We want a radio-controlled spider that blows mist from its mouth, for the indoor toy range. We mould plastic toys and assemble them by hand; the handset is a separate project.

1. Volume is 100,000 a year. Factory cost is at most 7 euros, without cells and handset.
2. Ready to play, with its legs anywhere in their normal movement, it fits a box 320 mm wide, 280 mm long and 100 mm high inside.
3. It weighs at most 500 g with cells.
4. It has eight dark legs with a silver band, two fangs and glowing eyes, and it plays sounds. While it travels, every leg steps. Neighbouring legs do not all move together, and each foot travels at least 10 mm.
5. It runs at 0.5 m/s or more on smooth indoor floors, and can turn to any heading within a circle 600 mm across.
6. It obeys our 2.4 GHz handset at 10 m.
7. The mist is cool, visible and lit. One filling is at least 8 ml of tap water, poured in without tools. Spilt water must not reach the electronics.
8. It runs from AA cells at 4.5 V and draws at most 4.5 W in steady play. The cell cover opens only with a tool, and its screw stays in it.
9. It survives these EN 71-1 abuse loads for ten seconds each: 110 N pressing on its back, and 90 N pulling a leg straight out.
10. A foot can be lifted 25 mm by hand and drops back by itself. Holding the toy still while it runs does no harm.
11. Our toolroom builds moulds with one slide at most. Assembly has nests and screwdrivers, but no robots.

---

**What the brief comes down to**

Three jobs compete for space and money: travelling, stepping and misting. The hard loads come from hands, not from driving. Pressing 110 N over the rear axle puts 55 N on each wheel. A 90 N pull on a leg acts well above its hip, so it levers on the bearings.

**Travel and steering**

1. *Wheels carry the toy; the legs only step.* With 20 mm steps and two sets of legs taking turns, real walking covers 40 mm a cycle. That needs 12.5 cycles a second for 0.5 m/s, on eight loaded legs. Hidden wheels do it quietly, and the claws hang 6.6 mm off the floor.

2. *One motor, not two.* Two motors would steer directly, but they add a gear train and a second motor bridge, and the 7 euro aim speaks against them. Only the left wheel is driven; the right one idles on the same axle. In front is one trailing roller on a swivel with two stops, 110° apart. Going forward it trails straight. In reverse it swings over, its axis points at the idler, and the spider turns about that wheel. The farthest claw then sweeps a radius of about 240 mm.

3. *Gearing.* A size 130 motor drives three module 0.5 stages: 10:30, 10:30 and 10:28, or 25.2:1. At an estimated 10,000 rpm loaded, the 28 mm wheels give π × 0.028 × 10,000 / 25.2 / 60 = 0.58 m/s.
   - Available at the axle: 0.7 mN m × 25.2 × 0.73 = 12.9 mN m.
   - Rolling, at an assumed tenth of the weight: 0.43 N × 14 mm = 6 mN m.
   - Legs, at an assumed 0.6 N a bar: 2 × 0.6 N × 1.25 mm / 3 = 0.5 mN m.

4. *A slipping clutch.* At stall the motor would put 3 × 25.2 × 0.73 = 55 mN m on the axle. The last gear is therefore loose on a collar, and a 5.1 N spring holds its notches on six ridges. It slips at about 35 mN m.

5. *The axle* is 2 mm steel. With 55 N acting 11.5 mm outside its support, bending is 633 N mm / 0.785 mm³ = 805 MPa. That is too much for soft wire, so it is boron steel, which must be hardened to class 10.9 (yield 940 MPa); the model names no hardness yet. The other shafts are plain cold-heading steel.

**Eight legs from one crank**

6. *Legs swing about upright axes.* A 12:36 stage turns a crank at 132 rpm. Two opposed eccentrics with 1.25 mm throw slide two flat bars fore and aft, and each bar moves four rockers by 12.5 mm levers. Legs one, two and four follow the bar of their own side; leg three follows the other, so it steps against its neighbours. A cam at every hip would need eight drives. One bar moulding serves both sides, turned over.

7. *Forced legs give way.* Two moulded leaves, 3.8 N/mm together, carry each bar's yoke. When a leg is pushed 9° from its mean angle it bears on the tray. The leaves have then bent 2.8 mm or, at the slanting front legs, about 3.3 mm, so the crank sees at most 3.8 × 3.3 = 13 N.

8. *Feet lift freely.* Each leg hinges on a level pin outside the body, through 20°. This raises the claw 31 mm, and its weight brings it back.

9. *Each leg is thigh, link and claw,* in ABS, with pegs and cement. The silver link is painted on its own, which avoids masking a whole leg. All three are symmetrical, so one set of moulds makes all eight legs. The rocker is acetal because it turns in plain holes.

**Mist, and where the water goes**

10. *A piezo mesh disc.* A heater with the same 1.5 W would boil off only 1.5 × 60 / 2260 = 0.04 g a minute, and it is hot. A pump needs another drive and throws drops. The 16 mm disc is fed by a sprung cotton wick.

11. *Tank in the head.* It holds about 9.9 ml. The funnel is part of the top shell and an O-ring seals its spout in the tank, so overflow runs down the outside. The crown lifts off by hand with a silicone plug. Two drains in the tray let out mist that settles inside.

**Cells, board and body**

12. *Three AA cells lie over the gearbox.* In the belly, a 45 mm bay beside the 38 mm gear case would need 83 mm, and the wheels stand 75 mm apart. On top, the ribbed back panel is the cover, with a rear tab and one screw, which a washer is to hold captive.

13. *Electronics.* One board carries receiver, motor bridge, sound and disc driver. Its aerial stands 31 mm free, a quarter wave at 2.4 GHz. Estimated currents are 0.45 A for the motor, 0.3 for the disc, 0.1 for the speaker and 0.07 for lamps and receiver: 0.92 A, or 4.1 W. A polarity guard and the motor's resettable fuse are on the board. There the main fuse would leave the two leads from the cells unprotected, and they could burn if pinched. It is therefore a resettable 1.1 A strap under the battery box, soldered to the plus contact, which costs another soldered joint. No wire enters a leg. Forks in the shell, face and battery box keep leads off the drive.

**How the pieces are made**

- Shell, tray, crown, face, panel, battery box, retainers, tank, drive wheel and leg pieces: injection-moulded ABS, drafted. Thigh, rocker, tank and swivel use the one slide allowed; the others need none.
- Gears: moulded acetal running against nylon, except the middle stage, which is nylon on nylon. Gear case, side bars, idler wheel and swivel: acetal. Eccentrics, clutch collar and axle cap: nylon.
- Eye lenses: polycarbonate. Fangs: soft PVC, which folds at a knock. Tyres: TPE. Roller: TPU.
- Disc seal and filler plug: moulded silicone.
- Shafts: headed wire; the crank's flats are ground.
- Cell contacts: stamped brass, nickel-plated. Springs: coiled.
- Bought: motor, disc, wick, speaker, switch, lamps, main fuse, O-ring, connectors, two nylon washers and 32 tapping screws in two diameters, all 8 mm long.

**Putting it together**

1. Cement the legs and hang them on their rockers.
2. Load the right gear case, grease it, close it with the left one, then press on the eccentrics and the driven wheel, slide on the idler and press its cap on the axle.
3. Fit swivel, switch, speaker and gearbox to the tray.
4. Lay the tray in a nest whose pockets set the claws. Drop in legs and bars, and screw down the retainer that traps them.
5. Add fangs, the leak-tested mist unit and the board.
6. Screw face and battery box, with its contacts and fuse, to the shell, plug in this top's leads, close the body with six screws from below, then fit crown, cells and panel.

For service, those six screws free the top. Its leads have spare length for unplugging.

**Check against the brief**

1. Cost: not shown against 7 euros. Bought parts, moulding and hand assembly at 100,000 a year must be priced before moulds are ordered. One motor, shared mouldings and two screw diameters serve it.
2. Box: met, at about 293 × 247 × 90 mm with the legs at their widest and furthest forward, in 320 × 280 × 100 mm.
3. Mass: met, 435 g of the 500 g allowed.
4. Stepping: met. The front feet move least: 19.5 mm, or about 13 mm after play and leaf bending, against 10 mm. Eyes, fangs, silver bands and sound are provided.
5. Speed: 0.58 m/s calculated, to be tested. Turning: about 480 mm across once the swivel is over; the swing-over is to be tested.
6. Range: to be tested.
7. Filling: met, about 9.9 ml against 8 ml. Mist and spill protection: to be tested.
8. Supply: met, three AA cells in series. Power: not shown; 4.1 W in steady play is within 4.5 W by under a tenth, on estimated currents that must be measured. A motor start briefly draws more. Cover: it opens only with a screwdriver, but its screw is not captive yet: the retaining washer's 2.7 mm bore must shrink to about 2.3 mm to grip the screw's 2.6 mm thread.
9. 110 N on the back: to be tested; by calculation the axle holds only at class 10.9. 90 N on a leg: to be tested. A leg must not come off in a child's hand, and at 4 mm the rocker's upper trunnion would reach about 65 MPa, close to acetal's yield. It is 5 mm thick, which gives 65 × (4/5)³ = 33 MPa.
10. Foot lift: met, 31 mm against 25 mm. Held toy: the clutch slips below stall; endurance to be tested.
11. Tooling: met, one slide at most. Assembly: open; the tank needs an ultrasonic welder, the shafts a press and the contacts soldering. You must say whether you have these; if not, those units must be bought in.

**Trade-offs I accept**

- It turns only in reverse, and only one way.
- A dry swivel pin may hang about 5° off straight, so it must be greased.
- Water must be poured in a thin stream, because air leaves by the same bore.
- The six two-way load plugs are alike. Colour and place tell them apart, so they need checking before first power. The cell and switch plugs fit no other socket.

Besides the captive screw, one need is missed: a snapped leg must leave no sharp edges. Sideways, a leg takes only about 25 N at the claw, and a child can snap it. Before the spider is sold, legs must be bent until they break, to find the pieces that leave a sharp edge. Each of these needs a tougher grade of its plastic and another test, at some cost in material. The model still has the present grades.

design.py (build123d, millimetres) builds the pieces and their assembly, and ends with product, the parts list, where each made piece names the folder of its shop programs. Its other words: bodies: what moves as one, the first standing still; joins: how the copies of a body hold; joints: a tree, each at 0 in the pose drawn; flexible: thin and springy; stops: copies that meet at the end of a range; loops: pins that close a linkage; couples: gears, screws, belts and cables; rolls: how it runs on the floor; cables: drawn only; order: each copy with the way it comes from, and how far; show: about six seconds of the product at work; along: threaded on before the wire is fixed; in_place: wound, tied or threaded where it sits; yearly: how many are made in a year; spec: the ratings, loads, sizes and flows of such a product; turn: leaves its place by turning; drives: what moves each axis. Part 1 of 3:

FILE: design.py
"""Radio-controlled toy spider with a mist jet. It looks toward -y; its left side is +x."""
import functools
import math

from build123d import *


# ---- Mouldings in general
WALL = 1.8
THIN = 1.5
DRAFT = 0.75
SIDES = (1, -1)  # left, right
SMALL_PILOT, SMALL_CLEAR, SMALL_BOSS = 1.8, 2.6, 4.8  # for 2.3 mm tapping screws
LARGE_PILOT, LARGE_CLEAR, LARGE_BOSS = 2.05, 2.9, 5.4  # for 2.6 mm tapping screws
SCREW_L, PILOT_L = 8, 7.3  # every screw grips over two diameters, and stays clear of the pilot's floor
PLAY = 0.25  # between mouldings that run on each other
LEAD_IN = 0.4  # chamfer at the mouth of a bore
GATE_WELL_D, GATE_WELL = 2, 0.5  # on a running face the gate's stub lies in a well
ECCENTRIC_GATE, ROLLER_GATE = (1.8, 2.1), (2.8, 0)

# ---- Body. A dome is half width, half length, height, y of its middle and fullness.
BELLY, SEAM, DOME_FOOT = 5, 21, 19
FLOOR = BELLY + WALL
DOME_LEAN = 0.02  # draft, as a share of the width
ABDOMEN = (54.5, 64, 68.2, 82.5, 2.25)
HEAD = (36.8, 45, 48.8, -1.5, 2.55)
FACE = (39.2, 45.8, 47.8, -1.5, 3)
FACE_ROOM = (35.9, 43.2, 46, -1.5, 3)
CROWN = (39, 49.5, 52.1, -3.7, 2.55)
RECESS, ABDOMEN_WALL = 1, 2.2  # the collar and the panel's bed lie RECESS under the skin
COLLAR_Y, COLLAR_LEAN = 33.2, 7.3
NAPE_W = 26  # a raised tongue runs from the panel's notch over the collar
SPLIT_Y, SPLIT_LEAN = -18, 8  # joint of face and shell, at the seam
RING_CENTRE, RING_STEP = (80, 20), 0.45  # stepped half rings on the flanks
RINGS = [(32.5, 48), (24, 52), (15.5, 54.5)]  # radius, and the x at which it holds
TAIL_GROOVE = 1  # the seam down the tail
TOWERS, TOWER_TOP, TOWER_LIP, TOWER_D = [(14, 28), (38, 57), (32, 116)], 45.5, 1.5, 7.8  # the lip centres the shell's boss
RIB_T, RIB_TOP, RIB_REACH, WAIST = 1.1, 12.5, 11, (22.5, 28)  # on the tray's floor
FORKS_AT, FORK_SIZE, FORK_TIP, FORK_SLOT = (7.5, 21), (4.2, 1.3), 50, (1.7, 5)  # forks under the roof grip the lamps' leads
GUARD_ROUND = (2, 1.1)  # corners and rim of the wheel guards
ABDOMEN_BOWL = [(BELLY, 8.5), (5.8, 5.4), (8, 2.9), (11.5, 1.3), (16, 0.45), (SEAM, 0)]  # z, inset from the rim
THORAX_BOWL = [(BELLY, 7.5), (5.7, 5), (7.7, 3.1), (11, 2.2), (16, 1.7), (SEAM, 1.45)]

# ---- Back panel: half outlines as runs of two points (a line) or three (an arc)
WELL_Y, WELL_D, WELL_BORE, WELL_SEAT, WELL_TOP = 44.5, 9.4, 5.2, 70.5, 77.7
WASHER_T, WELL_FLOOR = 0.5, WELL_SEAT + 2.1  # a washer under the floor keeps the screw in the panel
PANEL_REAR = 118.7
PANEL = [[(0, 39.8), (3.3, 41.2), (4.7, 44.5)], [(4.7, 44.5), (4.7, 45.7)], [(4.7, 45.7), (7, 45.7)], [(7, 45.7), (13.4, 38.7)],
         [(13.4, 38.7), (21, 38.7)], [(21, 38.7), (27, 43.7), (31, 51.5)], [(31, 51.5), (31, 104.5)], [(31, 104.5), (28, 112.3), (22, 118.2)],
         [(22, 118.2), (17.5, 118.2)], [(17.5, 118.2), (14, 115.3)], [(14, 115.3), (8, PANEL_REAR)], [(8, PANEL_REAR), (0, PANEL_REAR)]]
PANEL_BED, PANEL_BAND, PANEL_LOBE = -0.9, 0.25, 0.8  # heights over the abdomen's skin; the edge stands a little proud
BAND_HALF = 14.3
SCALES, SCALE_PITCH, SCALE_FIRST, SCALE_RISE = 4, 17, 54.5, 1.8
SCALE_HALF, SCALE_TIP, SCALE_SWEEP = 13, 7.5, 7.5
SCALE_TAB = (7, 5)
HOOK_W, HOOK_REACH = 10, 2.3  # rear tab
CELL_RIBS = (62, 103.5)  # they keep the cells down
PANEL_PAD = 0.7  # it is this much thicker where it spans the battery window

# ---- Crown
CROWN_EDGE = [(0, -42.3), (3, -42.7), (6.6, -41.3), (9.7, -37.7), (12.1, -32.2), (14.6, -24), (16.8, -13), (18.5, 1), (19, 14), (18, 27.5)]
CROWN_REAR, CROWN_FOOT, CROWN_RIDGE = 28.5, 53.7, 5
CROWN_PEGS, PEG_D, PEG_END = [(12, 4), (-12, 4), (0, 16)], 3, 59  # they only guide it
FILLER_Y, FUNNEL_D, FUNNEL_Z = -3, 13, (64, 66.8)  # the shell's funnel, under the crown: what overflows runs off outside
SPOUT_D, SPOUT_BORE, SPOUT_END = 10.4, 7.7, 45.8  # it is sealed in the tank's neck
SPIGOT_D, SPIGOT_END, VENT_W = 5.6, 59.5, 0.6  # the filler plug is screwed to it, and its grip in the spout holds the crown

# ---- Face. Eye points are (along the cheek, z), seen from EYE_TURN off the front.
NOSE_HALF = 9.5
NOSE = [(13, -49.2, -47.6, 6.6), (18, -50, -47.7, 8.5), (24, -50.3, -47.5, NOSE_HALF), (32, -49.9, -46.9, NOSE_HALF), (40, -48.4, -45.7, NOSE_HALF),
        (47, -46, -43.5, NOSE_HALF), (53.6, -41.7, -39.3, 8.8)]  # z, y of the ridge, y of the edge, half width
CHIN_BACK = -45.4
MIST_Z, PORT_D, PORT_THROAT, PORT_END = 27, 12.5, 9.5, -41.2
LAMP_Z, LAMP_SEAT, LAMP_BORE = 16.8, -45.2, 3.2
TOOTH = [(2.5, 19.2), (5.8, 20), (8.7, 18.8), (7.3, 12.6), (4.9, 8.2), (2.7, 12.4)]
TOOTH_CREST = [(3.9, 18), (5, 18.4), (6.3, 17.9), (5.8, 12.6), (4.9, 9.2), (4, 12.5)]
TOOTH_ROOT, TOOTH_FRONT = -48.5, -52.6
TOOTH_CORE, TOOTH_CORE_D, TOOTH_WALL = (5.2, 16.8), 2, 2.2  # the teeth are cored from behind
CHEEKS = [(SEAM, 37.3, 44.7), (24.7, 37.4, 44.7), (25.2, 38.4, 45.6), (SEAM + 50, 55, 56)]  # z, half width, half length
CHEEKBONE = [(25.3, 37, 43), (28.8, 40.8, 44.9), (36, 36.8, 43.4)]
EYE_TURN, EYE_CENTRE, EYE_LENGTH, EYE_HEIGHT, EYE_TILT = 55, (-10.5, 42.6), 19, 8, 8
SOCKET_DEPTH, LID_HEIGHT, EYE_DEPTH = 2, 0.1, 1.2
SOCKET_RIM = [(-28, 40.5), (-24.7, 47.9), (-18, 53.2), (-4, 55.2), (12, 50.5), (13, 41), (12, 30), (1, 30), (-5, 30.9), (-10, 30.1), (-18, 31.6), (-24.6, 35.4)]
SOCKET_FOOT = [(-24.7, 40.6), (-21.6, 46.8), (-16.7, 51.9), (-4, 53.1), (11, 48.5), (11.5, 41), (11, 32.6), (2, 32.8), (-4, 33.2), (-10, 32.3), (-17, 33.5), (-22, 36.7)]
LID_FOOT = [(-23.8, 40.6), (-20.3, 46.2), (-15.5, 51.1), (-6, 52), (3.5, 49.8), (5.2, 43), (4.8, 36.7), (-0.6, 36.6), (-5, 34.4), (-11.5, 33.6), (-17, 35), (-21, 37.6)]
LID_CREST = [(-21.8, 41.2), (-16.5, 46.5), (-10.5, 49.8), (-5, 49.1), (-0.5, 47.3), (0.9, 45.5), (1.5, 43), (-2.2, 39.8), (-6, 37.8), (-11, 37), (-15.5, 37.4), (-19, 39)]
LENS_BACK, LENS_DOME, LENS_SLOPE, LENS_SOCKET = 35.4, (12.5, 7, 4.1), 1.4, 3.4
FACE_SCREW, FACE_TAB_Z = (22.5, -6), 48.5
LAMP_FORK = (-4.5, 42, -40)  # x, z and y of the tips of two pins that grip the mist lamp's leads
TONGUE_X, TONGUE_W, TONGUE_END = 10, 5, -8.8  # two tongues tuck under the shell

# ---- Fangs. Limb rows are distance, z under, z over, half width, and width and height of the upper corner.
FANG_AT, FANG_TURN = (12, -38), 24.5
FANG_ROOT = [(0.8, 13.5, 20.8, 3, 0.3, 0.3), (5.5, 13.5, 20.8, 3, 0.3, 0.3)]
FANG_BASE = [(4.8, 13.5, 20.8, 3.7, 0.6, 0.6), (8.2, 15.5, 20.8, 3.7, 0.6, 0.6), (10, 16.4, 27, 3.7, 0.6, 0.9), (13.5, 18, 29, 3.7, 0.6, 0.6), (17, 18.8, 29.2, 3.7, 0.6, 0.6)]
FANG_NECK = [(16, 19, 27.6, 2.7, 0.6, 0.6), (25, 19.4, 28, 2.7, 0.6, 0.6)]
FANG_BLADE = [(23.5, 19.4, 32.5, 3.5, 1.7, 1.7), (27, 18.8, 30.2, 3.4, 1.7, 1.8), (32, 16.7, 25.8, 3, 1.5, 2), (37, 11.6, 19.2, 2.3, 1.2, 2.2), (41.5, 3.8, 10, 1.6, 0.9, 2.2)]
FANG_TIP_Z, FANG_KEY = 10.3, (7.2, 1.4)
FANG_HOLLOW = [(1.4, 19), (9.8, 19), (11.4, 25.6), (26.5, 26.2), (31.5, 23), (34.5, 19)]

# ---- Legs. Hips are x, y, mean angle (backward from straight out), and 1 where the leg runs with the bar of its own side.
HIPS = [(19, -22.5, -34.5, 1), (27, -9.5, -15, 1), (27, 5.5, 5.5, -1), (23, 18.5, 25.5, 1)]
PIVOT_R, PIVOT_Z = 24.5, 16.2
CAP_D, CAP_T, CAP_PEG = 13.4, 1.8, 4.5
THIGH_W, KNEE_W, THIGH_END_R, THIGH_ROUND = 9.8, 10.9, 6.6, 1.5
THIGH_TOP = [(21, 23.5), (39.5, 43)]
THIGH_UNDER = [(47.5, 36.8), (40, 23.7), (33, 14)]
KNEE = [[(39.8, 46.5), (39.8, 49)], [(39.8, 49), (54.2, 62.3)], [(54.2, 62.3), (57, 62.3)], [(57, 62.3), (59.8, 49), (52.5, 37)], [(52.5, 37), (47, 36.4)], [(47, 36.4), (39.8, 46.5)]]
FORK_W, FORK_TOP, FORK_WALL = 6, 24.4, 2.3  # hollow underside of the thigh
KNEE_HOLLOW, KNEE_HOLLOW_W = [(48.3, 54.4), (54.8, 60.4), (55.8, 60.4), (56, 57.9), (63, 57.6)], 6.85  # its cheeks are cemented to the link
LINK = [(49, 37.2, 58, 3.6, 0.9, 0.9), (58, 38.8, 57.7, 3.6, 0.9, 0.9), (68, 40.3, 55.9, 3.6, 0.9, 0.9), (80, 40.3, 52, 3.6, 0.9, 0.9), (89, 39, 48, 3.6, 0.9, 0.9)]
LINK_PEGS, LINK_PEG_D = [(52.6, 51), (85.3, 47)], 3  # distance, z of the socket's top
LINK_DIMPLE = 62.5
CLAW = [(79, 39.1, 60, 5.7, 2.6, 2.6), (84, 37.1, 57.6, 5.7, 2.7, 2.8), (90, 34.2, 53.2, 5.5, 2.8, 3.1), (98, 28.8, 45.3, 5, 2.7, 3.5),
        (106, 20, 35.1, 4.2, 2.3, 3.8), (113, 9.5, 22.7, 3.2, 1.7, 3.6), (120.5, -3, 5.8, 1.9, 1, 2.8)]
CLAW_ROOT, CLAW_TOP, CLAW_LEAN, TIP_Z = 79.6, 58.4, 2.5, 6.6
CLAW_RIBS = [(89.7, 37), (98, 31.5), (106, 22.5)]  # distance, z of the lower edge

# ---- Leg drive
ROCKER_T, TRUNNION_D, SOCKET_TOP = 3.8, 5, 13
REST_W, REST_TIP, REST_BACK, REST_CORE, REST_CORE_D = 5.4, 29, [(31.5, 22), (31.5, 27)], (27.6, 23.2), 2.4  # the nose on which the thigh rests
ROCKER_HUB = (-4.5, 5.5)  # from and to, along the leg
HEEL_D, HEEL_L, HEEL_CORE, HEEL_BOSS = 4.6, 5.5, 2, 9.2  # the lower trunnion; it keeps the leg upright until the retainer is on
STUB_W, STUB_TOP, STUB_BLOCK = 7, 23, (16, 21.5)
STUB_HOLLOW, STUB_HOLLOW_W = [(3.8, 18.5), (5, 18.5), (6.5, 17), (15.5, 17), (17.5, 20.8), (20, 20.8)], 1.5
LEVER, TAIL_PIN, TAIL_FOOT = 12.5, 4, 17.5
SWING_STOP = 9  # a leg that is forced further than this from its mean angle bears on the tray's notch
THROW, CRANK_ANGLE, ECCENTRIC_D = 1.25, 50, 8
CRANK_Z, BAR_T, BAR_HALF, BAR_REAR_HALF = 25, 2, 5, 6.5
FINGER_W, FINGER_EYE, FINGER_SLOT, YOKE_T = 7.4, 8, 2.2, 4
# Two leaves carry each bar's yoke. They give 3.8 N a mm: walking bends them 0.15 mm, and a forced leg 2.8 mm (46 MPa) before it meets the notch.
LEAF_W, LEAF_GAP, LEAF_ROOT, LEAF_REAR, LEAF_POST = 2.4, 2.6, -15, 62.8, 5
BAR_END, GUIDE_SLOT = 51.5, 4.5
BAR_UNDER, BAR_OVER = CRANK_Z - BAR_T - 0.1, CRANK_Z + BAR_T + 0.1
GUIDES, GUIDE_D = [(0, 2), (0, 44)], 5
RETAINER_Z, RETAINER_POST, POST_D = BAR_OVER + 0.2, (25, -2), 6.6
RETAINER_TOP = RETAINER_Z + THIN
EYE_BOSS_D, EYE_BOSS_TOP = 9.4, RETAINER_TOP + 2  # round the upper trunnions, and over the two posts that locate the retainer
BAR_SHIFT = THROW * math.cos(math.radians(CRANK_ANGLE))

# ---- Gearbox. Shafts lie along x, and their places are (y, z).
MODULE, SHIFT, BACKLASH = 0.5, 0.3, 0.1
PINION, WHEEL, DRIVE_GEAR, LEG_PINION, CRANK_GEAR = 10, 30, 28, 12, 36
GEAR_T, PINION_L = 2.5, 5
SHAFT_D, SHAFT_CHAMFER, PRESSED, WHEEL_BORE, RUNNING = 2, 0.2, 1.95, 1.97, 2.2
BEARING, BEARING_CONE = 2.1, 0.6  # close bearings, so that the teeth keep a contact ratio of 1.15 and more
AXLE_FLOOR = 1.2  # drive wheel and cap bottom on the axle's ends, which sets its float
TYRE_D, TYRE_W, TYRE_BORE, RIM_D, WHEEL_X, WHEEL_HUB = 28, 8, 23.2, 24, 37.5, 7.3
IDLER_RECESS, IDLER_SEAT, AXLE_CAP_D = 6.4, 3.4, 5  # only the left wheel drives, so that the spider can turn about the right one
TRAIN_RISE = 20
AXLE = Vector(82, TYRE_D / 2)
SECOND = AXLE + Vector(MODULE * (PINION + DRIVE_GEAR) / 2, 0).rotate(Axis.Z, TRAIN_RISE)
FIRST = SECOND + Vector(MODULE * (PINION + WHEEL) / 2, 0).rotate(Axis.Z, TRAIN_RISE)
MOTOR = FIRST + Vector(0, MODULE * (PINION + WHEEL) / 2)
CRANK_WAY = 180 - math.degrees(math.asin((CRANK_Z - AXLE.Y) / (MODULE * (LEG_PINION + CRANK_GEAR) / 2)))
CRANK = AXLE + Vector(MODULE * (LEG_PINION + CRANK_GEAR) / 2, 0).rotate(Axis.Z, CRANK_WAY)
RATIO = (WHEEL / PINION) ** 2 * DRIVE_GEAR / PINION  # 25.2: 10,000 rpm give 0.58 m/s
CASE_HALF, CASE_BEARING = 19, 30
CASE = [(65.3, 12), (75, 4.4), (92, 4.4), (115.2, 14.6), (115.2, 41), (65.3, 41)]
CASE_LUGS = [(62.6, 17), (76, 43.7), (103, 43.7), (117.9, 27)]
LUG_T, LUG_PILOT = 3, 4  # the right half's lugs have pilots that enter the left one's
CASE_FEET, FOOT_X, FOOT_Z, FOOT_T, GUSSET = (69.5, 101), 23.5, 13.5, 2.4, 13
MOTOR_X, MOTOR_PINION_X, FIRST_X, SECOND_X, DRIVE_GEAR_X, LEG_PINION_X = 7.5, 11.4, 15.7, 11.5, 3.9, -11
COLLAR_T, COLLAR_HUB, COLLAR_HUB_L, CLUTCH_TEETH = 1.6, 4.2, 7, 6
RIDGE_R, NOTCH_OVER = (3.2, 5), 0.35  # the notches are longer at both ends, so that only the flanks bear
GEAR_SHAFT_L, CRANK_SHAFT_L, AXLE_L = 38, 50, 2 * (WHEEL_X + TYRE_W - AXLE_FLOOR)
AXLE_CAP_L = TYRE_W - IDLER_SEAT - 0.2
ECCENTRIC_X, ECCENTRIC_T = CASE_HALF + 0.2, 3.5
FLAT_AT, FLAT_X = 0.7, ECCENTRIC_X + 1.5  # flats on the crank's ends set the eccentrics opposite, and their shoulders stop them
MOTOR_D, MOTOR_FLATS, MOTOR_L, MOTOR_CAP, MOTOR_BOSS, MOTOR_SHAFT_L, MOTOR_TAB = 20.1, 15.1, 25, 5, 6.1, 9, 6.6  # size 130

# ---- Swivel. Going forward, the left wheel's push keeps it on its straight stop; in reverse it swings round to the other
# The push gives it up to 3.4 N mm, against 0.35 on its greased pin (1.1 dry); the one crowned roller turns on the spot without scrubbing.
SWIVEL_AT, TRAIL, STEER = (3.5, -22.5), 8, 110
ROLLER_D, ROLLER_W, ROLLER_BORE, ROLLER_CROWN = 11, 3.6, 1.75, 1.5
SWIVEL_GAP, SWIVEL_W, SWIVEL_HUB, SWIVEL_Z = ROLLER_W + 0.4, 7.6, 4.4, (3, 9.2, 11.2)  # its foot, parting and top
SWIVEL_HEADROOM = 0.5  # under a hand on the head the fork's cheeks land on the house's roof, which spares pin and sleeve
WHEELHOUSE_Y, WHEELHOUSE_D, WHEELHOUSE_TOP, STOP_R, STOP_FOOT = -20, 24, SWIVEL_Z[2] + SWIVEL_HEADROOM, 9, 9.7
STEM_D, STEM_FOOT, STEM_TOP, THRUST_D = 4.8, 11.5, 21.3, 3.2  # the tray's sleeve for the pin, and the ring that bears on it
SWIVEL_PIN_L, SWIVEL_PIN_HEAD, SWIVEL_PIN_Z = 16, (3.6, 0.8), STEM_TOP + 0.3

# ---- Mist unit
TANK_FRONT, TANK_REAR, SUMP_REAR, TANK_WALL = -32, 6, -25.4, 1.2
TANK_W, TANK_Z, SUMP_W, SUMP_Z = 24, (32, 47.5), 16, 19
WELD_RIDGE = 0.3
RING_BORE, RING_CORD = 10, 2  # O-ring between the shell's spout and the neck, squeezed by 20%
NECK_D, NECK_BORE, NECK_FLOOR, NECK_TOP = 16, 13.6, 47.4, 51.2
BUNG_BORE, BUNG_BODY, BUNG_BEAD, BUNG_L = 5.4, 7.6, 8.3, 5.4  # the filler plug; its bead is squeezed by 18%
BUNG_NOTCHES, BUNG_NOTCH_W, BUNG_NOTCH_H, BUNG_REBATE = 4, 1, 0.6, 0.3  # they lead the vent's air past the washer, however the plug is turned
TANK_SCREW, TANK_HOLE, TANK_EAR_Z, TANK_REST_Y = (6, 10.5), 2.4, 34.5, -5.5
DRAINS = [(9, 10), (-9, 10)]  # for mist that settles in the head
DISC_D, DISC_T, SEAL_D, SEAL_T, SEAL_BORE = 16, 0.6, 19, 3.4, 13
CUP_D, DISC_SCREW_X, DISC_WELL = 21.4, 13.2, 2.5
DISC_PLATE, LEAD_GUARD = 3, 0.9  # the retainer bows under 0.1 mm on the seal; two ribs keep the face's funnel off the disc's leads
SEAL_BACK = TANK_FRONT - THIN
DISC_Y = SEAL_BACK - SEAL_T / 2
WICK_D, WICK_L = 6, 5

# ---- Electrics
CELL_D, CELL_L, CELL_PITCH = 14.3, 50.3, 14.7  # AA, IEC LR6
BAY_Y, BAY_W, BAY_L, BAY_FLOOR = 82.75, 45, 56.4, 57.7
CELL_Z = BAY_FLOOR + CELL_D / 2
BOX_SCREWS = [(28.3, 63), (28.3, 102.5)]
CONTACT_T, CONTACT_W, CONTACT_H, TAG_W, TAG_L = 0.5, 10, 12, 3.4, 6
DIMPLE_D, DIMPLE_H = 2.2, 0.7  # it meets a pip of 1 mm with the cell's shoulder 0.6 clear of the lips, or centres a spring
BOX_FORK = (-8, 66)  # under the box, for the minus lead
TAG_NECK, TAG_BEND, TAG_HOLE = 1.35, 0.5, (1.2, 1.8 - TAG_L)  # the hole's diameter and place
FUSE_STRAP, FUSE_BODY = (4, 21, 0.2), (5.2, 8, 0.8)  # the main fuse lies under the box, where it protects both leads from the cells
BOARD_Y, BOARD_Z, BOARD_SIZE, BOARD_CORNER, BOARD_HOLE_X = 49, 34, (56, 30, 1.6), 2, 24.5
PLUGS = {"right eye": (-15, -11), "lamp": (-5, -11), "disc": (5, -11), "left eye": (15, -11),
         "motor": (-4.7, 11), "speaker": (6, 11)}
SWITCH_PLUG = (-23, -11)  # three ways, the middle one empty: it fits no other socket, and a two-way plug forced into its socket closes no circuit
SUPPLY_PLUG = (-16.5, 11.5)  # the cells' plug is larger, and fits no other socket
AERIAL, AERIAL_D, AERIAL_UP, AERIAL_BEND, AERIAL_ARM = (20, 12), 0.6, 13, 2, 17.5  # 31 mm stand free: a quarter wave at 2.4 GHz
JST_PH = (2, (5.9, 4.5, 6), (4.8, 3.3, 8), 2)  # pitch, socket, plug and ways
JST_PH_3 = (2, (7.9, 4.5, 6), (6.8, 3.3, 8), 3)
JST_XH = (2.5, (7.4, 5.75, 7), (5.7, 4.1, 9.8), 2)
SOCKET_FLOOR = 1.5
SWITCH_AT, SWITCH_SIZE, SWITCH_LEVER, SWITCH_TRAVEL, SWITCH_PITCH = (-13, 45), (12.7, 6.9, 8), (4, 3, 4), 4, 4.7
SWITCH_WELL, SWITCH_Z = (10, 15), FLOOR + 2.4  # the lever lies within the belly
SWITCH_LOOP = 8  # its leads swing back so far, for an easy bend over the board's edge
SPEAKER_Y, SPEAKER_Z = 124, FLOOR + 1.2
SPEAKER_D = 28  # outside diameter
SPEAKER_H = 5  # depth over all
SPEAKER_RIM = 2  # width of the gasket on the rim
SPEAKER_RIM_H = 0.6  # gasket thickness
SPEAKER_TRAY = 2.6  # basket depth, rim to floor
SPEAKER_FLOOR = 22  # diameter of the basket's floor
SPEAKER_CUP = 13.5  # magnet cup diameter
SPEAKER_VENT = 2.2  # vents in the floor

UP = (Align.CENTER, Align.CENTER, Align.MIN)
DOWN = (Align.CENTER, Align.CENTER, Align.MAX)


# ---- Shapes that several pieces use

def both_sides(places):
    return [(side * x, y) for side in SIDES for x, y in places]


def pins(d, root, tip, places=((0, 0),), draft=DRAFT, plane=Plane.XY):
    """Drafted rounds, d across at the tip: bosses, or the pins that form holes."""
    way = math.copysign(1, tip - root)
    wide = d / 2 + abs(tip - root) * math.tan(math.radians(draft))
    seats = [Plane(plane.from_local_coords((x, y, root)), x_dir=plane.x_dir, z_dir=plane.z_dir * way) for x, y in places]
    return [Solid.make_cone(wide, d / 2, abs(tip - root), seat) if draft else Solid.make_cylinder(wide, abs(tip - root), seat) for seat in seats]


def mouths(d, z, way, places=((0, 0),), size=LEAD_IN):
    """Lead-in cones for bores of d, which run from z toward way."""
    return pins(d - 0.2, z - 0.1 * way, z + (size + 0.1) * way, places, 45)


def wire_fork(at, root, tip):
    """A hanging rib whose slot grips leads that run along y."""
    return block(*FORK_SIZE, root, tip, at, 0.5) - block(FORK_SLOT[0], 3, tip - 1, tip + min(FORK_SLOT[1], root - tip - 0.5), at, 0.5)


def block(w, l, root, tip, at=(0, 0), draft=DRAFT):
    """A drafted block, w by l at the tip."""
    grow = 2 * abs(tip - root) * math.tan(math.radians(draft))
    with BuildPart() as made:
        with BuildSketch(Plane((*at, root))):
            Rectangle(w + grow, l + grow)
        extrude(amount=tip - root, taper=draft) if tip > root else extrude(amount=root - tip, dir=(0, 0, -1), taper=draft)
    return made.part


def turned(*profile):
    """A round shape from its half section (radius, z)."""
    with BuildPart() as made:
        with BuildSketch(Plane.XZ):
            Polygon(*profile, align=None)
        revolve(axis=Axis.Z)
    return made.part


def outline(runs, mirrored=False):
    """The face inside runs of lines and arcs; mirrored ones give the half at +x."""
    if mirrored:
        runs = runs + [[(-x, y) for x, y in run] for run in runs]
    face = Face(Wire([Edge.make_line(*run) if len(run) == 2 else Edge.make_three_point_arc(*run) for run in runs])).clean()
    return face if face.normal_at().Z > 0 else -face


def sideways(points, half):
    """A side view (distance, z), drawn out to both sides."""
    return Solid.extrude(Face(Wire.make_polygon([(r, -half, z) for r, z in points])), (0, 2 * half, 0))


def behind(y, lean):
    """All that lies behind a plane through y at the seam, which leans back."""
    return Solid.make_box(200, 200, 200).moved(Pos(0, y, SEAM) * Rot(-lean, 0, 0) * Pos(-100, 0, -60))


def dome_width(size, rise):
    """A dome's width at a share of its height, as a share of that at its foot."""
    return max(1 - rise ** size[4], 0) ** (1 / size[4]) * (1 - DOME_LEAN * rise)


@functools.cache
def dome(size, off=0.0):
    """The solid dome, with its surface moved out by off."""
    wide, long, high = (s + off for s in size[:3])
    turns = [math.radians(k * 360 / 32 + (-100 if size == ABDOMEN else 100)) for k in range(32)]
    rings = []
    for rise in 0, 0.12, 0.25, 0.38, 0.5, 0.62, 0.73, 0.82, 0.9, 0.955, 0.985, 0.998:
        share = dome_width(size, rise)
        points = [(wide * share * math.cos(turn), size[3] + long * share * math.sin(turn), DOME_FOOT + high * rise) for turn in turns]
        rings.append(Wire([Edge.make_spline(points, periodic=True, parameters=list(range(33)))]))
    return Solid.make_loft(rings + [Vertex(0, size[3], DOME_FOOT + high)])


def on_dome(size, off, start, way):
    """Where a line from inside a dome leaves it."""
    near, far = 0, 90
    for _ in range(30):
        point = Vector(start) + Vector(way) * (near + far) / 2
        across = math.hypot(point.X / (size[0] + off), (point.Y - size[3]) / (size[1] + off))
        inside = across < dome_width(size, (point.Z - DOME_FOOT) / (size[2] + off))
        near, far = ((near + far) / 2, far) if inside else (near, (near + far) / 2)
    return point


def roof(x, y, off=0.0):
    """Height of the body's skin over a place, moved out by off."""
    return max(on_dome(size, off, (x, y, SEAM), (0, 0, 1)).Z for size in (HEAD, ABDOMEN))


def bowl(size, rows, wall=0.0):
    """A bowl of the tray, or with wall the room in it."""
    rims = [(z + wall * (1 - k / (len(rows) - 1)) ** 2 + 0.5 * bool(wall) * (z == SEAM), inset + wall * min(0.3 + 0.3 * k, 1)) for k, (z, inset) in enumerate(rows)]
    return Solid.make_loft([Wire([Edge.make_ellipse(size[1] - inset, size[0] - inset, Plane((0, size[3], z), x_dir=(0, -1 if size == ABDOMEN else 1, 0), z_dir=(0, 0, 1)))]) for z, inset in rims])


def limb(rows, lean=DRAFT, ruled=False):
    """A loft through upright sections with drafted sides and round upper corners."""
    sections = []
    for r, under, over, half, across, down in rows:
        top = half - (over - under) * math.tan(math.radians(lean))
        points = [Vector(r, y, z) for y, z in [(half, under), (top, over - down), (top, over), (top - across, over), (across - top, over), (-top, over), (-top, over - down), (-half, under)]]
        sections.append(Wire([Edge.make_line(*points[0:2]), Edge.make_bezier(*points[1:4]), Edge.make_line(*points[3:5]),
                              Edge.make_bezier(*points[4:7]), Edge.make_line(*points[6:8]), Edge.make_line(points[7], points[0])]))
    return Solid.make_loft(sections, ruled)


def hollow(ceiling, width, top):
    """A drafted pocket from below, under a ceiling (distance, z); it has its width at the height top."""
    lean = math.tan(math.radians(DRAFT))
    (first, high), (last, low) = ceiling[0], ceiling[-1]
    with BuildPart() as made:
        with BuildSketch(Plane.YZ):
            Polygon((-width / 2 - (top + 20) * lean, -20), (width / 2 + (top + 20) * lean, -20), (width / 2 - 30 * lean, top + 30), (30 * lean - width / 2, top + 30), align=None)
        extrude(amount=130)
        add(sideways([(first - (high + 20) * lean, -20), *ceiling, (last + (low + 20) * lean, -20)], 10), mode=Mode.INTERSECT)
    return made.solid()


# ---- Shell, panel, crown, face and fangs

def panel_prism(more=0.0):
    with BuildPart() as made:
        with BuildSketch(Plane.XY.offset(55)):
            add(outline(PANEL, mirrored=True))
            if more:
                offset(amount=more, kind=Kind.INTERSECTION)
        extrude(amount=45)
    return made.part


def filler(wall=0.0):
    """The inside of funnel and spout, or with wall what lies so far round it."""
    low, high = (z - wall / 2 for z in FUNNEL_Z)
    bore = SPOUT_BORE / 2 + wall
    throat = bore + (low - SPOUT_END) * math.tan(math.radians(0.55))
    rim = FUNNEL_D / 2 + wall
    return turned((0, SPOUT_END), (bore, SPOUT_END), (throat, low), (rim, high), (rim + 0.1, 72), (0, 72)).moved(Pos(0, FILLER_Y))


def make_top_shell():
    towers, box_screws, face_screws = both_sides(TOWERS), both_sides(BOX_SCREWS), both_sides([FACE_SCREW])
    with BuildPart() as skin:  # stands over the collar, the panel's bed and the tail groove
        add(dome(ABDOMEN))
        add(behind(COLLAR_Y, COLLAR_LEAN) + block(NAPE_W, 30, 45, 80, (0, COLLAR_Y), 3), mode=Mode.INTERSECT)
        add(panel_prism(0.25), mode=Mode.SUBTRACT)
        with BuildSketch(Plane.XZ.offset(-PANEL_REAR + 1)):
            Polygon((-TAIL_GROOVE / 2, 0), (TAIL_GROOVE / 2, 0), (TAIL_GROOVE, 90), (-TAIL_GROOVE, 90), align=None)
        extrude(amount=-40, mode=Mode.SUBTRACT)
    with BuildPart() as room:
        add([dome(ABDOMEN, -ABDOMEN_WALL), dome(HEAD, -WALL)])
        add(pins(LARGE_BOSS, 75, TOWER_TOP, towers) + pins(SMALL_BOSS, 85, BAY_FLOOR, box_screws) + pins(SMALL_BOSS, 70, FACE_TAB_Z + THIN, face_screws), mode=Mode.SUBTRACT)
        add(pins(PEG_D + 2.6, 70, PEG_END + 1, CROWN_PEGS), mode=Mode.SUBTRACT)
        add(pins(WELL_D + 3.2, 85, WELL_SEAT - THIN, [(0, WELL_Y)]) + pins(LARGE_BOSS, WELL_SEAT, WELL_SEAT - 7.5, [(0, WELL_Y)]), mode=Mode.SUBTRACT)
        # the filler's spout with four ribs that keep the O-ring down, and the forks for the leads
        ribs = [block(*size, 70, NECK_FLOOR + RING_CORD + 0.4, (0, FILLER_Y), 0.5) for size in ((NECK_BORE - 0.5, 1.1), (1.1, NECK_BORE - 0.5))]
        add([filler((SPOUT_D - SPOUT_BORE) / 2), *ribs, *[wire_fork(at, 70, FORK_TIP) for at in both_sides([FORKS_AT])]], mode=Mode.SUBTRACT)
    with BuildPart() as shell:
        add([dome(ABDOMEN, -RECESS), dome(HEAD)])
        add(skin.part)
        for step, (radius, x) in enumerate(RINGS, 1):
            cones = [pins(2 * radius - 12, side * (x - 12), side * (x + 13), [RING_CENTRE], 25, Plane.YZ)[0] for side in SIDES]
            add([dome(ABDOMEN, RING_STEP * step) & cone for cone in cones])
        add(room.part, mode=Mode.SUBTRACT)
        split(bisect_by=Plane.XY.offset(SEAM))
        add(behind(SPLIT_Y, SPLIT_LEAN), mode=Mode.INTERSECT)
        # battery window, the slot for the panel's tab and the seat of its well
        add([block(BAY_W, BAY_L, 95, 66, (0, BAY_Y)), block(HOOK_W + 1, 4.5, 85, 70, (0, PANEL_REAR - 2.2))], mode=Mode.SUBTRACT)
        add(pins(WELL_D + 0.6, 85, WELL_SEAT, [(0, WELL_Y)]) + pins(LARGE_PILOT, WELL_SEAT + 1, WELL_SEAT - 8, [(0, WELL_Y)], 0.5), mode=Mode.SUBTRACT)
        # funnel and sockets under the crown
        add([filler(), *pins(PEG_D + 0.15, 70, PEG_END, CROWN_PEGS, 0.6)], mode=Mode.SUBTRACT)
        chamfer(shell.faces().filter_by(Plane.XY).sort_by_distance((0, FILLER_Y, SPOUT_END))[0].outer_wire().edges(), LEAD_IN)
        for d, foot, places in (LARGE_PILOT, TOWER_TOP, towers), (SMALL_PILOT, BAY_FLOOR, box_screws), (SMALL_PILOT, FACE_TAB_Z + THIN, face_screws):
            add([pins(d - 0.1, foot - 1, roof(x, y, -2.8), [(x, y)], 0.5)[0] for x, y in places], mode=Mode.SUBTRACT)
    return shell.part


def pad(half, front, rear, low, high):
    """A raised pad on the back, from low over the skin at its front to high at its rear."""
    sections = []
    for share in 0, 1 / 3, 2 / 3, 1:
        y, off = front + share * (rear - front), low + share * (high - low)
        top = [Vector(x, y, roof(x, y, off)) for x in (-half, 0, half)]
        feet = [Vector(x, y, top[0].Z - 4) for x in (-half - 0.1, half + 0.1)]
        sections.append(Wire([Edge.make_three_point_arc(*top), Edge.make_line(top[2], feet[1]), Edge.make_line(*feet[::-1]), Edge.make_line(feet[0], top[0])]))
    return Solid.make_loft(sections)


def make_back_panel():
    with BuildPart() as lobes:
        add(dome(ABDOMEN, PANEL_LOBE))
        add(block(2 * BAND_HALF - 1.5, 120, 95, 55, (0, ABDOMEN[3]), 1.5), mode=Mode.SUBTRACT)
    with BuildPart() as panel:
        add([dome(ABDOMEN, PANEL_BAND), lobes.part])
        for k in range(SCALES):  # each scale rises toward its rear edge, and has a tab behind it
            rear, half = SCALE_FIRST + k * SCALE_PITCH, SCALE_HALF - 0.15 * k
            corners = [(half + 1, 30), (half + 1, rear - SCALE_SWEEP - 1), (SCALE_TIP, rear)]
            plan = Face(Wire.make_polygon([(x, y, 55) for x, y in corners + [(-x, y) for x, y in corners[::-1]]]))
            add(pad(half, max(rear - SCALE_PITCH - SCALE_SWEEP + 1, 36), rear + 1, PANEL_BAND + 0.2, PANEL_BAND + SCALE_RISE) & Solid.extrude(plan, (0, 0, 40)))
        add([pad(SCALE_TAB[0] / 2, y - 0.5, y + SCALE_TAB[1], PANEL_BAND + 1.3, PANEL_BAND + 1.3) for y in (SCALE_FIRST + k * SCALE_PITCH for k in range(SCALES))])
        add(panel_prism(), mode=Mode.INTERSECT)
        add(dome(ABDOMEN, PANEL_BED), mode=Mode.SUBTRACT)
        add((block(BAY_W - 1.2, BAY_L - 3, 95, 66, (0, BAY_Y)) & dome(ABDOMEN, PANEL_BED + 0.6)) - dome(ABDOMEN, PANEL_BED - PANEL_PAD))
        add(split(pins(WELL_D + 0.1, 85, WELL_SEAT, [(0, WELL_Y)], 0.6)[0], Plane((0, WELL_Y, WELL_TOP), z_dir=(0, -0.35, 1)), Keep.BOTTOM, mode=Mode.PRIVATE))
        add(pins(WELL_BORE, 85, WELL_FLOOR, [(0, WELL_Y)]) + pins(LARGE_CLEAR, WELL_TOP, WELL_SEAT - 1, [(0, WELL_Y)], 0), mode=Mode.SUBTRACT)
        add(pins(LARGE_BOSS, WELL_SEAT - 1, WELL_SEAT + WASHER_T + 0.05, [(0, WELL_Y)]), mode=Mode.SUBTRACT)
        for y in CELL_RIBS:
            add(block(BAY_W - 2.6, 1.1, 90, CELL_Z + CELL_D / 2 + 0.5, (0, y), 0.5) & dome(ABDOMEN, PANEL_BED + 0.3))
        # rear tab, which hooks under the shell
        heel, toe = (roof(HOOK_W / 2, y, -ABDOMEN_WALL) - PLAY for y in (PANEL_REAR, PANEL_REAR + HOOK_REACH))
        with BuildSketch(Plane.YZ):
            Polygon((PANEL_REAR - 1.7, roof(0, PANEL_REAR - 1.7, -0.4)), (PANEL_REAR - 1.5, heel - 1), (PANEL_REAR + HOOK_REACH, toe - 1.6), (PANEL_REAR + HOOK_REACH, toe),
                    (PANEL_REAR - 0.1, heel), (PANEL_REAR - 0.15, roof(0, PANEL_REAR, -0.2)), align=None)
        extrude(amount=HOOK_W / 2, both=True)
    return panel.part


def crown_ring(inset, height):
    """The crown's edge, drawn in by inset; height gives z from x and y."""
    half = [(x * (1 - inset / 17), y + inset * min(1, max(-1, -(y + 8) / 34))) for x, y in CROWN_EDGE]
    left = [Vector(x, y, height(x, y)) for x, y in half]
    right = [Vector(-p.X, p.Y, p.Z) for p in left]
    rear = Vector(0, CROWN_REAR - inset, height(0, CROWN_REAR - inset))
    steps = list(range(len(half)))
    return Wire([Edge.make_spline(left, parameters=steps), Edge.make_spline([left[-1], rear, right[-1]]), Edge.make_spline(right[::-1], parameters=steps)])


def make_crown():
    level = lambda off: lambda x, y: on_dome(CROWN, off, (x, y, SEAM), (0, 0, 1)).Z
    with BuildPart() as crown:
        add(Solid.make_loft([crown_ring(-0.3, lambda x, y: 40), crown_ring(0, level(-1.1)), crown_ring(1.6, level(0.7)), crown_ring(1.9, lambda x, y: 80)], ruled=True))
        for side in SIDES:  # two flanks meet in a soft ridge
            add(dome((CROWN[0] + CROWN_RIDGE, *CROWN[1:])).moved(Pos(side * CROWN_RIDGE, 0, 0)), mode=Mode.INTERSECT)
        add(dome(HEAD, 0.08), mode=Mode.SUBTRACT)
        add(dome(FACE, 0.08) - behind(SPLIT_Y + 7.2, -DRAFT), mode=Mode.SUBTRACT)
        split(bisect_by=Plane.XY.offset(CROWN_FOOT))
        add([pins(PEG_D, roof(x, y, 1.2), PEG_END + 1.5, [(x, y)], 0.6)[0] for x, y in CROWN_PEGS])
        # spigot with a shoulder and a screw for the filler plug; its groove lets air in, and is too fine for the tank's head of water
        top, seat = roof(0, FILLER_Y, 1), SPIGOT_END + BUNG_L + 0.1
        add([*pins(SPIGOT_D, top, SPIGOT_END, [(0, FILLER_Y)], 0.55), block(BUNG_BODY - 0.2, 1.2, top, seat, (0, FILLER_Y))])
        add(pins(SMALL_PILOT - 0.1, SPIGOT_END - 1, SPIGOT_END + SCREW_L + 0.2, [(0, FILLER_Y)], 0.5), mode=Mode.SUBTRACT)
        add(block(VENT_W, 2 * VENT_W, SPIGOT_END - 1, seat + 1, (0, FILLER_Y + SPIGOT_D / 2 + 0.1), 0.55), mode=Mode.SUBTRACT)
    return crown.part


EYE = Plane((0, 0, 0), x_dir=Vector(1, 0, 0).rotate(Axis.Z, EYE_TURN), z_dir=Vector(0, -1, 0).rotate(Axis.Z, EYE_TURN))


def eye_ring(points, off=None, out=None):
    """Six curves through twelve points: on the face, moved out by off, or flat at the distance out."""
    places = [EYE.from_local_coords((u, z, out or 5)) for u, z in points]
    if out is None:
        places = [on_dome(FACE, off, place, EYE.z_dir) for place in places]
    return Wire([Edge.make_spline([places[k], places[k + 1], places[(k + 2) % 12]], parameters=[0, 1, 2]) for k in range(0, 12, 2)])


def eye_opening():
    upper = [Edge.make_three_point_arc((-EYE_LENGTH / 2, 0), (0, EYE_HEIGHT / 2), (EYE_LENGTH / 2, 0)) @ (k / 6) for k in range(6)]
    turned = [point.rotate(Axis.Z, EYE_TILT) for point in upper + [-point for point in upper]]
    return [(EYE_CENTRE[0] + point.X, EYE_CENTRE[1] + point.Y) for point in turned]


def nose(rows, back):
    return Solid.make_loft([Wire.make_polygon([(0, ridge, z), (half, edge, z), (half + 0.5, back, z), (-half - 0.5, back, z), (-half, edge, z)]) for z, ridge, edge, half in rows])


def nose_room(more=0.0):
    """The hollow behind the nose band."""
    rows = [(z, ridge + 2.8 - more, edge + 1.6 - more, half - 2.2 + more) for z, ridge, edge, half in NOSE]
    (low, *chin), *middle, (high, ridge, edge, half) = rows
    return nose([(low + 2 - more, *chin), *middle, (high - 2.2 + more, ridge - 1.2, edge - 1.2, half)], -33 + more)


def tooth_cores(more=0.0):
    return pins(TOOTH_CORE_D + 2 * more, 44, more - TOOTH_FRONT - TOOTH_WALL, both_sides([TOOTH_CORE]), 2, Plane.XZ)


def ovals(rows):
    return Solid.make_loft([Wire([Edge.make_ellipse(long, wide, Plane((0, FACE[3], z), x_dir=(0, 1, 0), z_dir=(0, 0, 1)))]) for z, wide, long in rows], ruled=True)

def make_face_mask():
    socket = Solid.make_loft([eye_ring([(u, z + (z - EYE_CENTRE[1]) / 2) for u, z in SOCKET_RIM], out=55), eye_ring(SOCKET_RIM, 0.55), eye_ring(SOCKET_FOOT, -SOCKET_DEPTH), eye_ring(LID_FOOT, -SOCKET_DEPTH),
                              eye_ring(LID_CREST, -LID_HEIGHT - 0.3), eye_ring(eye_opening(), -EYE_DEPTH), eye_ring(eye_opening(), out=30)], ruled=True)
    front = Plane.XZ  # its z points forward
    tooth = Solid.make_loft([Wire.make_polygon([(x, y, z) for x, z in points]) for y, points in ((CHIN_BACK + 0.5, TOOTH), (TOOTH_ROOT, TOOTH), (TOOTH_FRONT, TOOTH_CREST))], ruled=True)
    with BuildPart() as face:
        add([dome(FACE) & ovals(CHEEKS), ovals(CHEEKBONE), nose(NOSE, -34), tooth, tooth.mirror(Plane.YZ)])
        add(dome(FACE_ROOM), mode=Mode.SUBTRACT)
        add(nose_room(), mode=Mode.SUBTRACT)
        with Locations((0, CHIN_BACK, SEAM)):
            Box(30, 20, 15, align=(Align.CENTER, Align.MIN, Align.MAX), mode=Mode.SUBTRACT)
        add([socket, socket.mirror(Plane.YZ)], mode=Mode.SUBTRACT)
        add(behind(SPLIT_Y - 0.05, SPLIT_LEAN), mode=Mode.SUBTRACT)
        # mist funnel and lamp socket
        add(pins(PORT_THROAT + 2.6, 47.7, -PORT_END, [(0, MIST_Z)], 9, front) + pins(LAMP_BORE + 2.4, 48.5, -LAMP_SEAT, [(0, LAMP_Z)], 1, front))
        funnel = math.degrees(math.atan((PORT_D - PORT_THROAT) / 2 / 9))
        add(pins(PORT_THROAT - 0.3, 52, -PORT_END - 1, [(0, MIST_Z)], funnel, front) + pins(LAMP_BORE, 53, 44, [(0, LAMP_Z)], 0, front), mode=Mode.SUBTRACT)
        add(pins(LAMP_BORE + 0.9, 53, 48.8, [(0, LAMP_Z)], 3, front), mode=Mode.SUBTRACT)
        add(tooth_cores(), mode=Mode.SUBTRACT)
        x, z, tip = LAMP_FORK
        add(pins(1.6, 45.4, -tip, [(x + side * 1.45, z) for side in SIDES], 0.5, front))
        # two slotted tabs for the shell's screws
        x, y = FACE_SCREW
        with BuildPart(mode=Mode.PRIVATE) as tab:
            with BuildSketch(Plane((x, y + 3, FACE_TAB_Z + THIN / 2), x_dir=(1, 0, 0), z_dir=(0, -1, 0))):
                Rectangle(6.5, THIN - 0.1)
            extrude(amount=30, taper=-0.5)
            add(dome(FACE, -SOCKET_DEPTH - 0.5), mode=Mode.INTERSECT)
            with BuildSketch(Plane((x, y + 3, FACE_TAB_Z - 1))):
                SlotCenterToCenter(6, SMALL_CLEAR, rotation=90)
            extrude(amount=4, mode=Mode.SUBTRACT)
        top = roof(TONGUE_X + TONGUE_W / 2, TONGUE_END - 3, -WALL) - PLAY
        with BuildPart(mode=Mode.PRIVATE) as tongue:
            with BuildSketch(Plane((TONGUE_X, TONGUE_END, top - THIN), x_dir=(1, 0, 0), z_dir=(0, -1, 0))):
                Rectangle(TONGUE_W, 6, align=(Align.CENTER, Align.MIN))
            extrude(amount=18, taper=-DRAFT)
            add(dome(FACE, -1), mode=Mode.INTERSECT)
            add(behind(SPLIT_Y - 0.4, SPLIT_LEAN) & block(60, 60, top + 10, top), mode=Mode.SUBTRACT)
        add([shape for part in (tab.part, tongue.part) for shape in (part, part.mirror(Plane.YZ))])
    return face.part


def make_eye_lens():
    half, high = EYE_LENGTH / 2 - 0.15, EYE_HEIGHT / 2 - 0.06
    with BuildPart() as lens:
        add(Solid.make_sphere(1).rotate(Axis.Y, 90).rotate(Axis.X, -90).transform_geometry(Matrix([[LENS_DOME[0], 0, 0, 0], [0, LENS_DOME[1], 0, 0], [0, -LENS_SLOPE, LENS_DOME[2], 0]])))
        with BuildSketch():
            add(outline([[(-half, 0), (0, high), (half, 0)], [(half, 0), (0, -high), (-half, 0)]]))
        extrude(amount=6, mode=Mode.INTERSECT)
        add(pins(LAMP_BORE + 2.2, 0, -LENS_SOCKET))  # lamp socket
        add(pins(LAMP_BORE, -LENS_SOCKET, 1.2, draft=0), mode=Mode.SUBTRACT)
    return lens.part


def make_fang():
    with BuildPart() as fang:
        add(limb(FANG_BLADE))
        add(sideways([(23.6, FANG_TIP_Z), (45, FANG_TIP_Z), (45, 30.8), (26.2, 30.8), (23.9, 28.3)], 5), mode=Mode.INTERSECT)
        add([limb(FANG_NECK), limb(FANG_BASE, ruled=True), limb(FANG_ROOT)])
        add(block(FANG_KEY[1], FANG_KEY[0], FANG_ROOT[0][1], FANG_ROOT[0][2], (FANG_ROOT[0][0] - FANG_KEY[1] / 2 + 0.1, 0)))  # key behind the tray's wall
        add(hollow(FANG_HOLLOW, 2, 26), mode=Mode.SUBTRACT)
    return fang.part


# ---- Legs: x runs outward from the hip's upright axis

def fork_ceiling(r):
    (r0, z0), (r1, z1) = THIGH_TOP
    return z0 + (z1 - z0) * (r - r0) / (r1 - r0) - FORK_WALL


FORK_SLOPE = fork_ceiling(1) - fork_ceiling(0)
LIFT_ARM = Vector((FORK_TOP - FORK_WALL - fork_ceiling(0)) / FORK_SLOPE - PIVOT_R, FORK_TOP - PIVOT_Z)
LIFT = math.degrees(math.acos((STUB_TOP - PIVOT_Z) / LIFT_ARM.length) - math.acos(LIFT_ARM.Y / LIFT_ARM.length))  # the thigh's back meets the stub


def thigh_hollow():
    edge = PIVOT_R + LIFT_ARM.X
    land = edge + FORK_WALL / (FORK_SLOPE + math.tan(math.radians(LIFT)))  # it lies flat on the stub at full lift
    fork = [(16, FORK_TOP), (edge, FORK_TOP), (land, fork_ceiling(land)), (41.8, fork_ceiling(41.8)), (42, 48.5), (49, 55)]
    r, top = LINK_PEGS[0]
    peg = pins(LINK_PEG_D - 0.1, 62, top - 7, [(r, 0)], 0.5)
    return hollow(fork, FORK_W - 0.3, 44) + hollow(KNEE_HOLLOW, KNEE_HOLLOW_W, 58) - peg


def make_thigh():
    heel = (PIVOT_R - THIGH_END_R * math.cos(math.radians(35)), PIVOT_Z + THIGH_END_R * math.sin(math.radians(35)))
    sole = (PIVOT_R + 2, PIVOT_Z - THIGH_END_R + 0.2)
    shank = [[heel, THIGH_TOP[0]], THIGH_TOP, [THIGH_TOP[1], (41, 47.5)], [(41, 47.5), (50.5, 42.5)], [(50.5, 42.5), THIGH_UNDER[0]], THIGH_UNDER[:2],
             THIGH_UNDER[1:], [THIGH_UNDER[2], (30, 11.7), sole], [sole, (PIVOT_R - 4.4, PIVOT_Z - 4.5), heel]]
    with BuildPart() as thigh:
        for runs, width in (shank, THIGH_W), (KNEE, KNEE_W):
            with BuildPart(mode=Mode.PRIVATE) as half:
                with BuildSketch(Plane.XZ):
                    add(outline(runs))
                extrude(amount=width / 2, taper=1.5)
                fillet(half.faces().sort_by(Axis.Y)[0].edges(), THIGH_ROUND)
            add([half.part, half.part.mirror(Plane.XZ)])
        add(thigh_hollow(), mode=Mode.SUBTRACT)
        add(pins(CAP_PEG + 0.1, -THIGH_W, THIGH_W, [(PIVOT_R, PIVOT_Z)], 0, Plane.XZ), mode=Mode.SUBTRACT)
    return thigh.part


def make_hip_cap():
    with BuildPart() as cap:
        Cylinder(CAP_D / 2, CAP_T, align=UP)
        fillet(cap.edges().group_by(Axis.Z)[-1], 0.7)
        Cylinder(CAP_PEG / 2, THIGH_W / 2 - 0.3, align=DOWN)  # the leg's lift pin
        chamfer(cap.edges().group_by(Axis.Z)[0], 0.3)
        add(pins(CAP_PEG - 2.7, -THIGH_W / 2, -0.3), mode=Mode.SUBTRACT)
    return cap.part


def make_link():
    (inner, inner_top), (outer, outer_top) = LINK_PEGS
    with BuildPart() as link:
        add(limb(LINK))
        add(sideways([(49.1, 30), (88.9, 30), (88.6, outer_top), (82.2, outer_top), (81.9, 60), (56.5, 60), (56.2, inner_top), (49.4, inner_top)], 5), mode=Mode.INTERSECT)
        add(hollow([(57.8, 56.1), (68, 54.3), (80.6, 50.1)], 4, 55), mode=Mode.SUBTRACT)
        add([pins(LINK_PEG_D + 0.05, top + 1, top - 7.5, [(r, 0)], 0.5)[0] for r, top in LINK_PEGS], mode=Mode.SUBTRACT)
        add(pins(LINK_PEG_D + 0.4, 30, inner_top - 7.4, [(inner, 0)]) + pins(LINK_PEG_D + 0.4, 30, outer_top - 7.4, [(outer, 0)]), mode=Mode.SUBTRACT)
        with Locations((LINK_DIMPLE, 0, 58.9)):
            Sphere(2.2, rotation=(90, 0, 0), mode=Mode.SUBTRACT)
    return link.part


def claw_hollow(wall=THIN):
    rows = [(r - 0.5 * (k == 0), under - 12, over - wall * (1.25 + 0.2 * k), half - wall + 0.7, 1 - 0.13 * k, 1.2) for k, (r, under, over, half, *_) in enumerate(CLAW)]
    window = LINK[3][2] + 0.15
    return limb(rows, CLAW_LEAN) & sideways([(77, -30), (119.5 - wall, -30), (118.2 - wall, 60), (CLAW_ROOT + wall + 0.9, CLAW_TOP - 0.5 - wall), (CLAW_ROOT + wall + 0.6, window), (77, window)], 8)


def claw_limits():
    return sideways([(CLAW_ROOT - 0.5, TIP_Z), (125, TIP_Z), (125, CLAW_TOP), (CLAW_ROOT + 3.5, CLAW_TOP), (CLAW_ROOT + 0.7, CLAW_TOP - 1)], 8)


def make_claw():
    r, top = LINK_PEGS[1]
    with BuildPart() as claw:
        add(limb(CLAW, CLAW_LEAN))
        add(claw_limits(), mode=Mode.INTERSECT)
        ribs = [block(1.1, KNEE_W, CLAW_TOP, edge, (at, 0), 0.5) for at, edge in CLAW_RIBS]
        cheeks = sideways([(70, -30), (CLAW_RIBS[0][0], -30), (CLAW_RIBS[0][0], 70), (70, 70)], 8) - hollow([(65, 75), (95, 75)], 2 * LINK[3][3] + 0.15, LINK[3][1])
        add(claw_hollow() - ribs - cheeks - pins(LINK_PEG_D - 0.1, CLAW_TOP, top - 6, [(r, 0)], 0.5), mode=Mode.SUBTRACT)  # hollow underside; peg and cheeks hold the link
    return claw.part


def leg_angle(side, hip, shift):
    """A leg's angle, backward from straight out, when the left bar stands shift behind its middle."""
    *_, mean, sense = hip
    return mean - math.degrees(math.asin(side * sense * shift * math.cos(math.radians(mean)) / LEVER))


def leg_place(side, hip, angle):
    return Pos(side * hip[0], hip[1]) * Rot(0, 0, angle if side > 0 else 180 - angle)


def fang_place(side):
    return Pos(side * FANG_AT[0], FANG_AT[1]) * Rot(0, 0, -90 + side * FANG_TURN)


def eye_place(side):
    turn = side * EYE_TURN
    return Rot(0, 0, turn) * Plane.XZ.location * Pos(side * EYE_CENTRE[0], EYE_CENTRE[1], LENS_BACK) * Rot(0, 0, side * EYE_TILT)


LEGS = [(side, hip, leg_place(side, hip, leg_angle(side, hip, BAR_SHIFT))) for side in SIDES for hip in HIPS]


# ---- Belly tray and what stands in it

def tray_notches():
    """Gaps in the rim for legs, fangs and the mouth."""
    with BuildPart() as notch:
        with BuildSketch(Plane.XY.offset(SOCKET_TOP + 0.1)):
            flank = [Vector(r, STUB_W / 2).rotate(Axis.Z, SWING_STOP) for r in (4, 16)]
            Polygon(*[(p.X, -p.Y) for p in flank], *[(p.X, p.Y) for p in flank[::-1]], align=None)
        extrude(amount=SEAM + 1 - SOCKET_TOP, taper=-DRAFT)
    legs = [notch.part.moved(leg_place(side, hip, hip[2])) for side, hip, _ in LEGS]
    fangs = [block(8, 2 * FANG_ROOT[0][3] + 0.15, SEAM + 1, FANG_ROOT[0][1], (3, 0), 0.5).moved(fang_place(side)) for side in SIDES]
    return [*legs, *fangs, block(13, 8, SEAM + 1, LAMP_Z - 3.3, (0, -43.5))]


def tray_ribs():
    """They tie the hip sockets to each other and to the wall, the gearbox's feet to the towers, and the walls across the waist"""
    row = [HIPS[0][:2], HIPS[1][:2], RETAINER_POST, HIPS[2][:2], HIPS[3][:2], WAIST]
    spokes = [[tuple((leg_place(1, hip, hip[2]) * Pos(r, 0)).position)[:2] for r in (-RIB_REACH, RIB_REACH)] for hip in HIPS]
    across_post = [(RETAINER_POST[0] + r, RETAINER_POST[1]) for r in (-RIB_REACH, RIB_REACH)]
    ribs = [block(2 * WAIST[0] + 4, RIB_T, 4, SEAM - 1, (0, TOWERS[0][1]))]
    for ends in [*zip(row, row[1:]), *spokes, across_post, (HIPS[3][:2], TOWERS[0]), *zip([(FOOT_X, y) for y in CASE_FEET], TOWERS[1:])]:
        for side in SIDES:
            a, b = (Vector(side * x, y) for x, y in ends)
            ribs.append(block((b - a).length, RIB_T, 4, RIB_TOP).moved(Plane((a + b) / 2, x_dir=b - a).location))
    return ribs


POST_CORES = [(4.2, RETAINER_Z, GUIDES), (POST_D - 3.4, RETAINER_TOP, both_sides([RETAINER_POST])), (2.8, BOARD_Z, both_sides([(BOARD_HOLE_X, BOARD_Y)]))]  # core, top, places
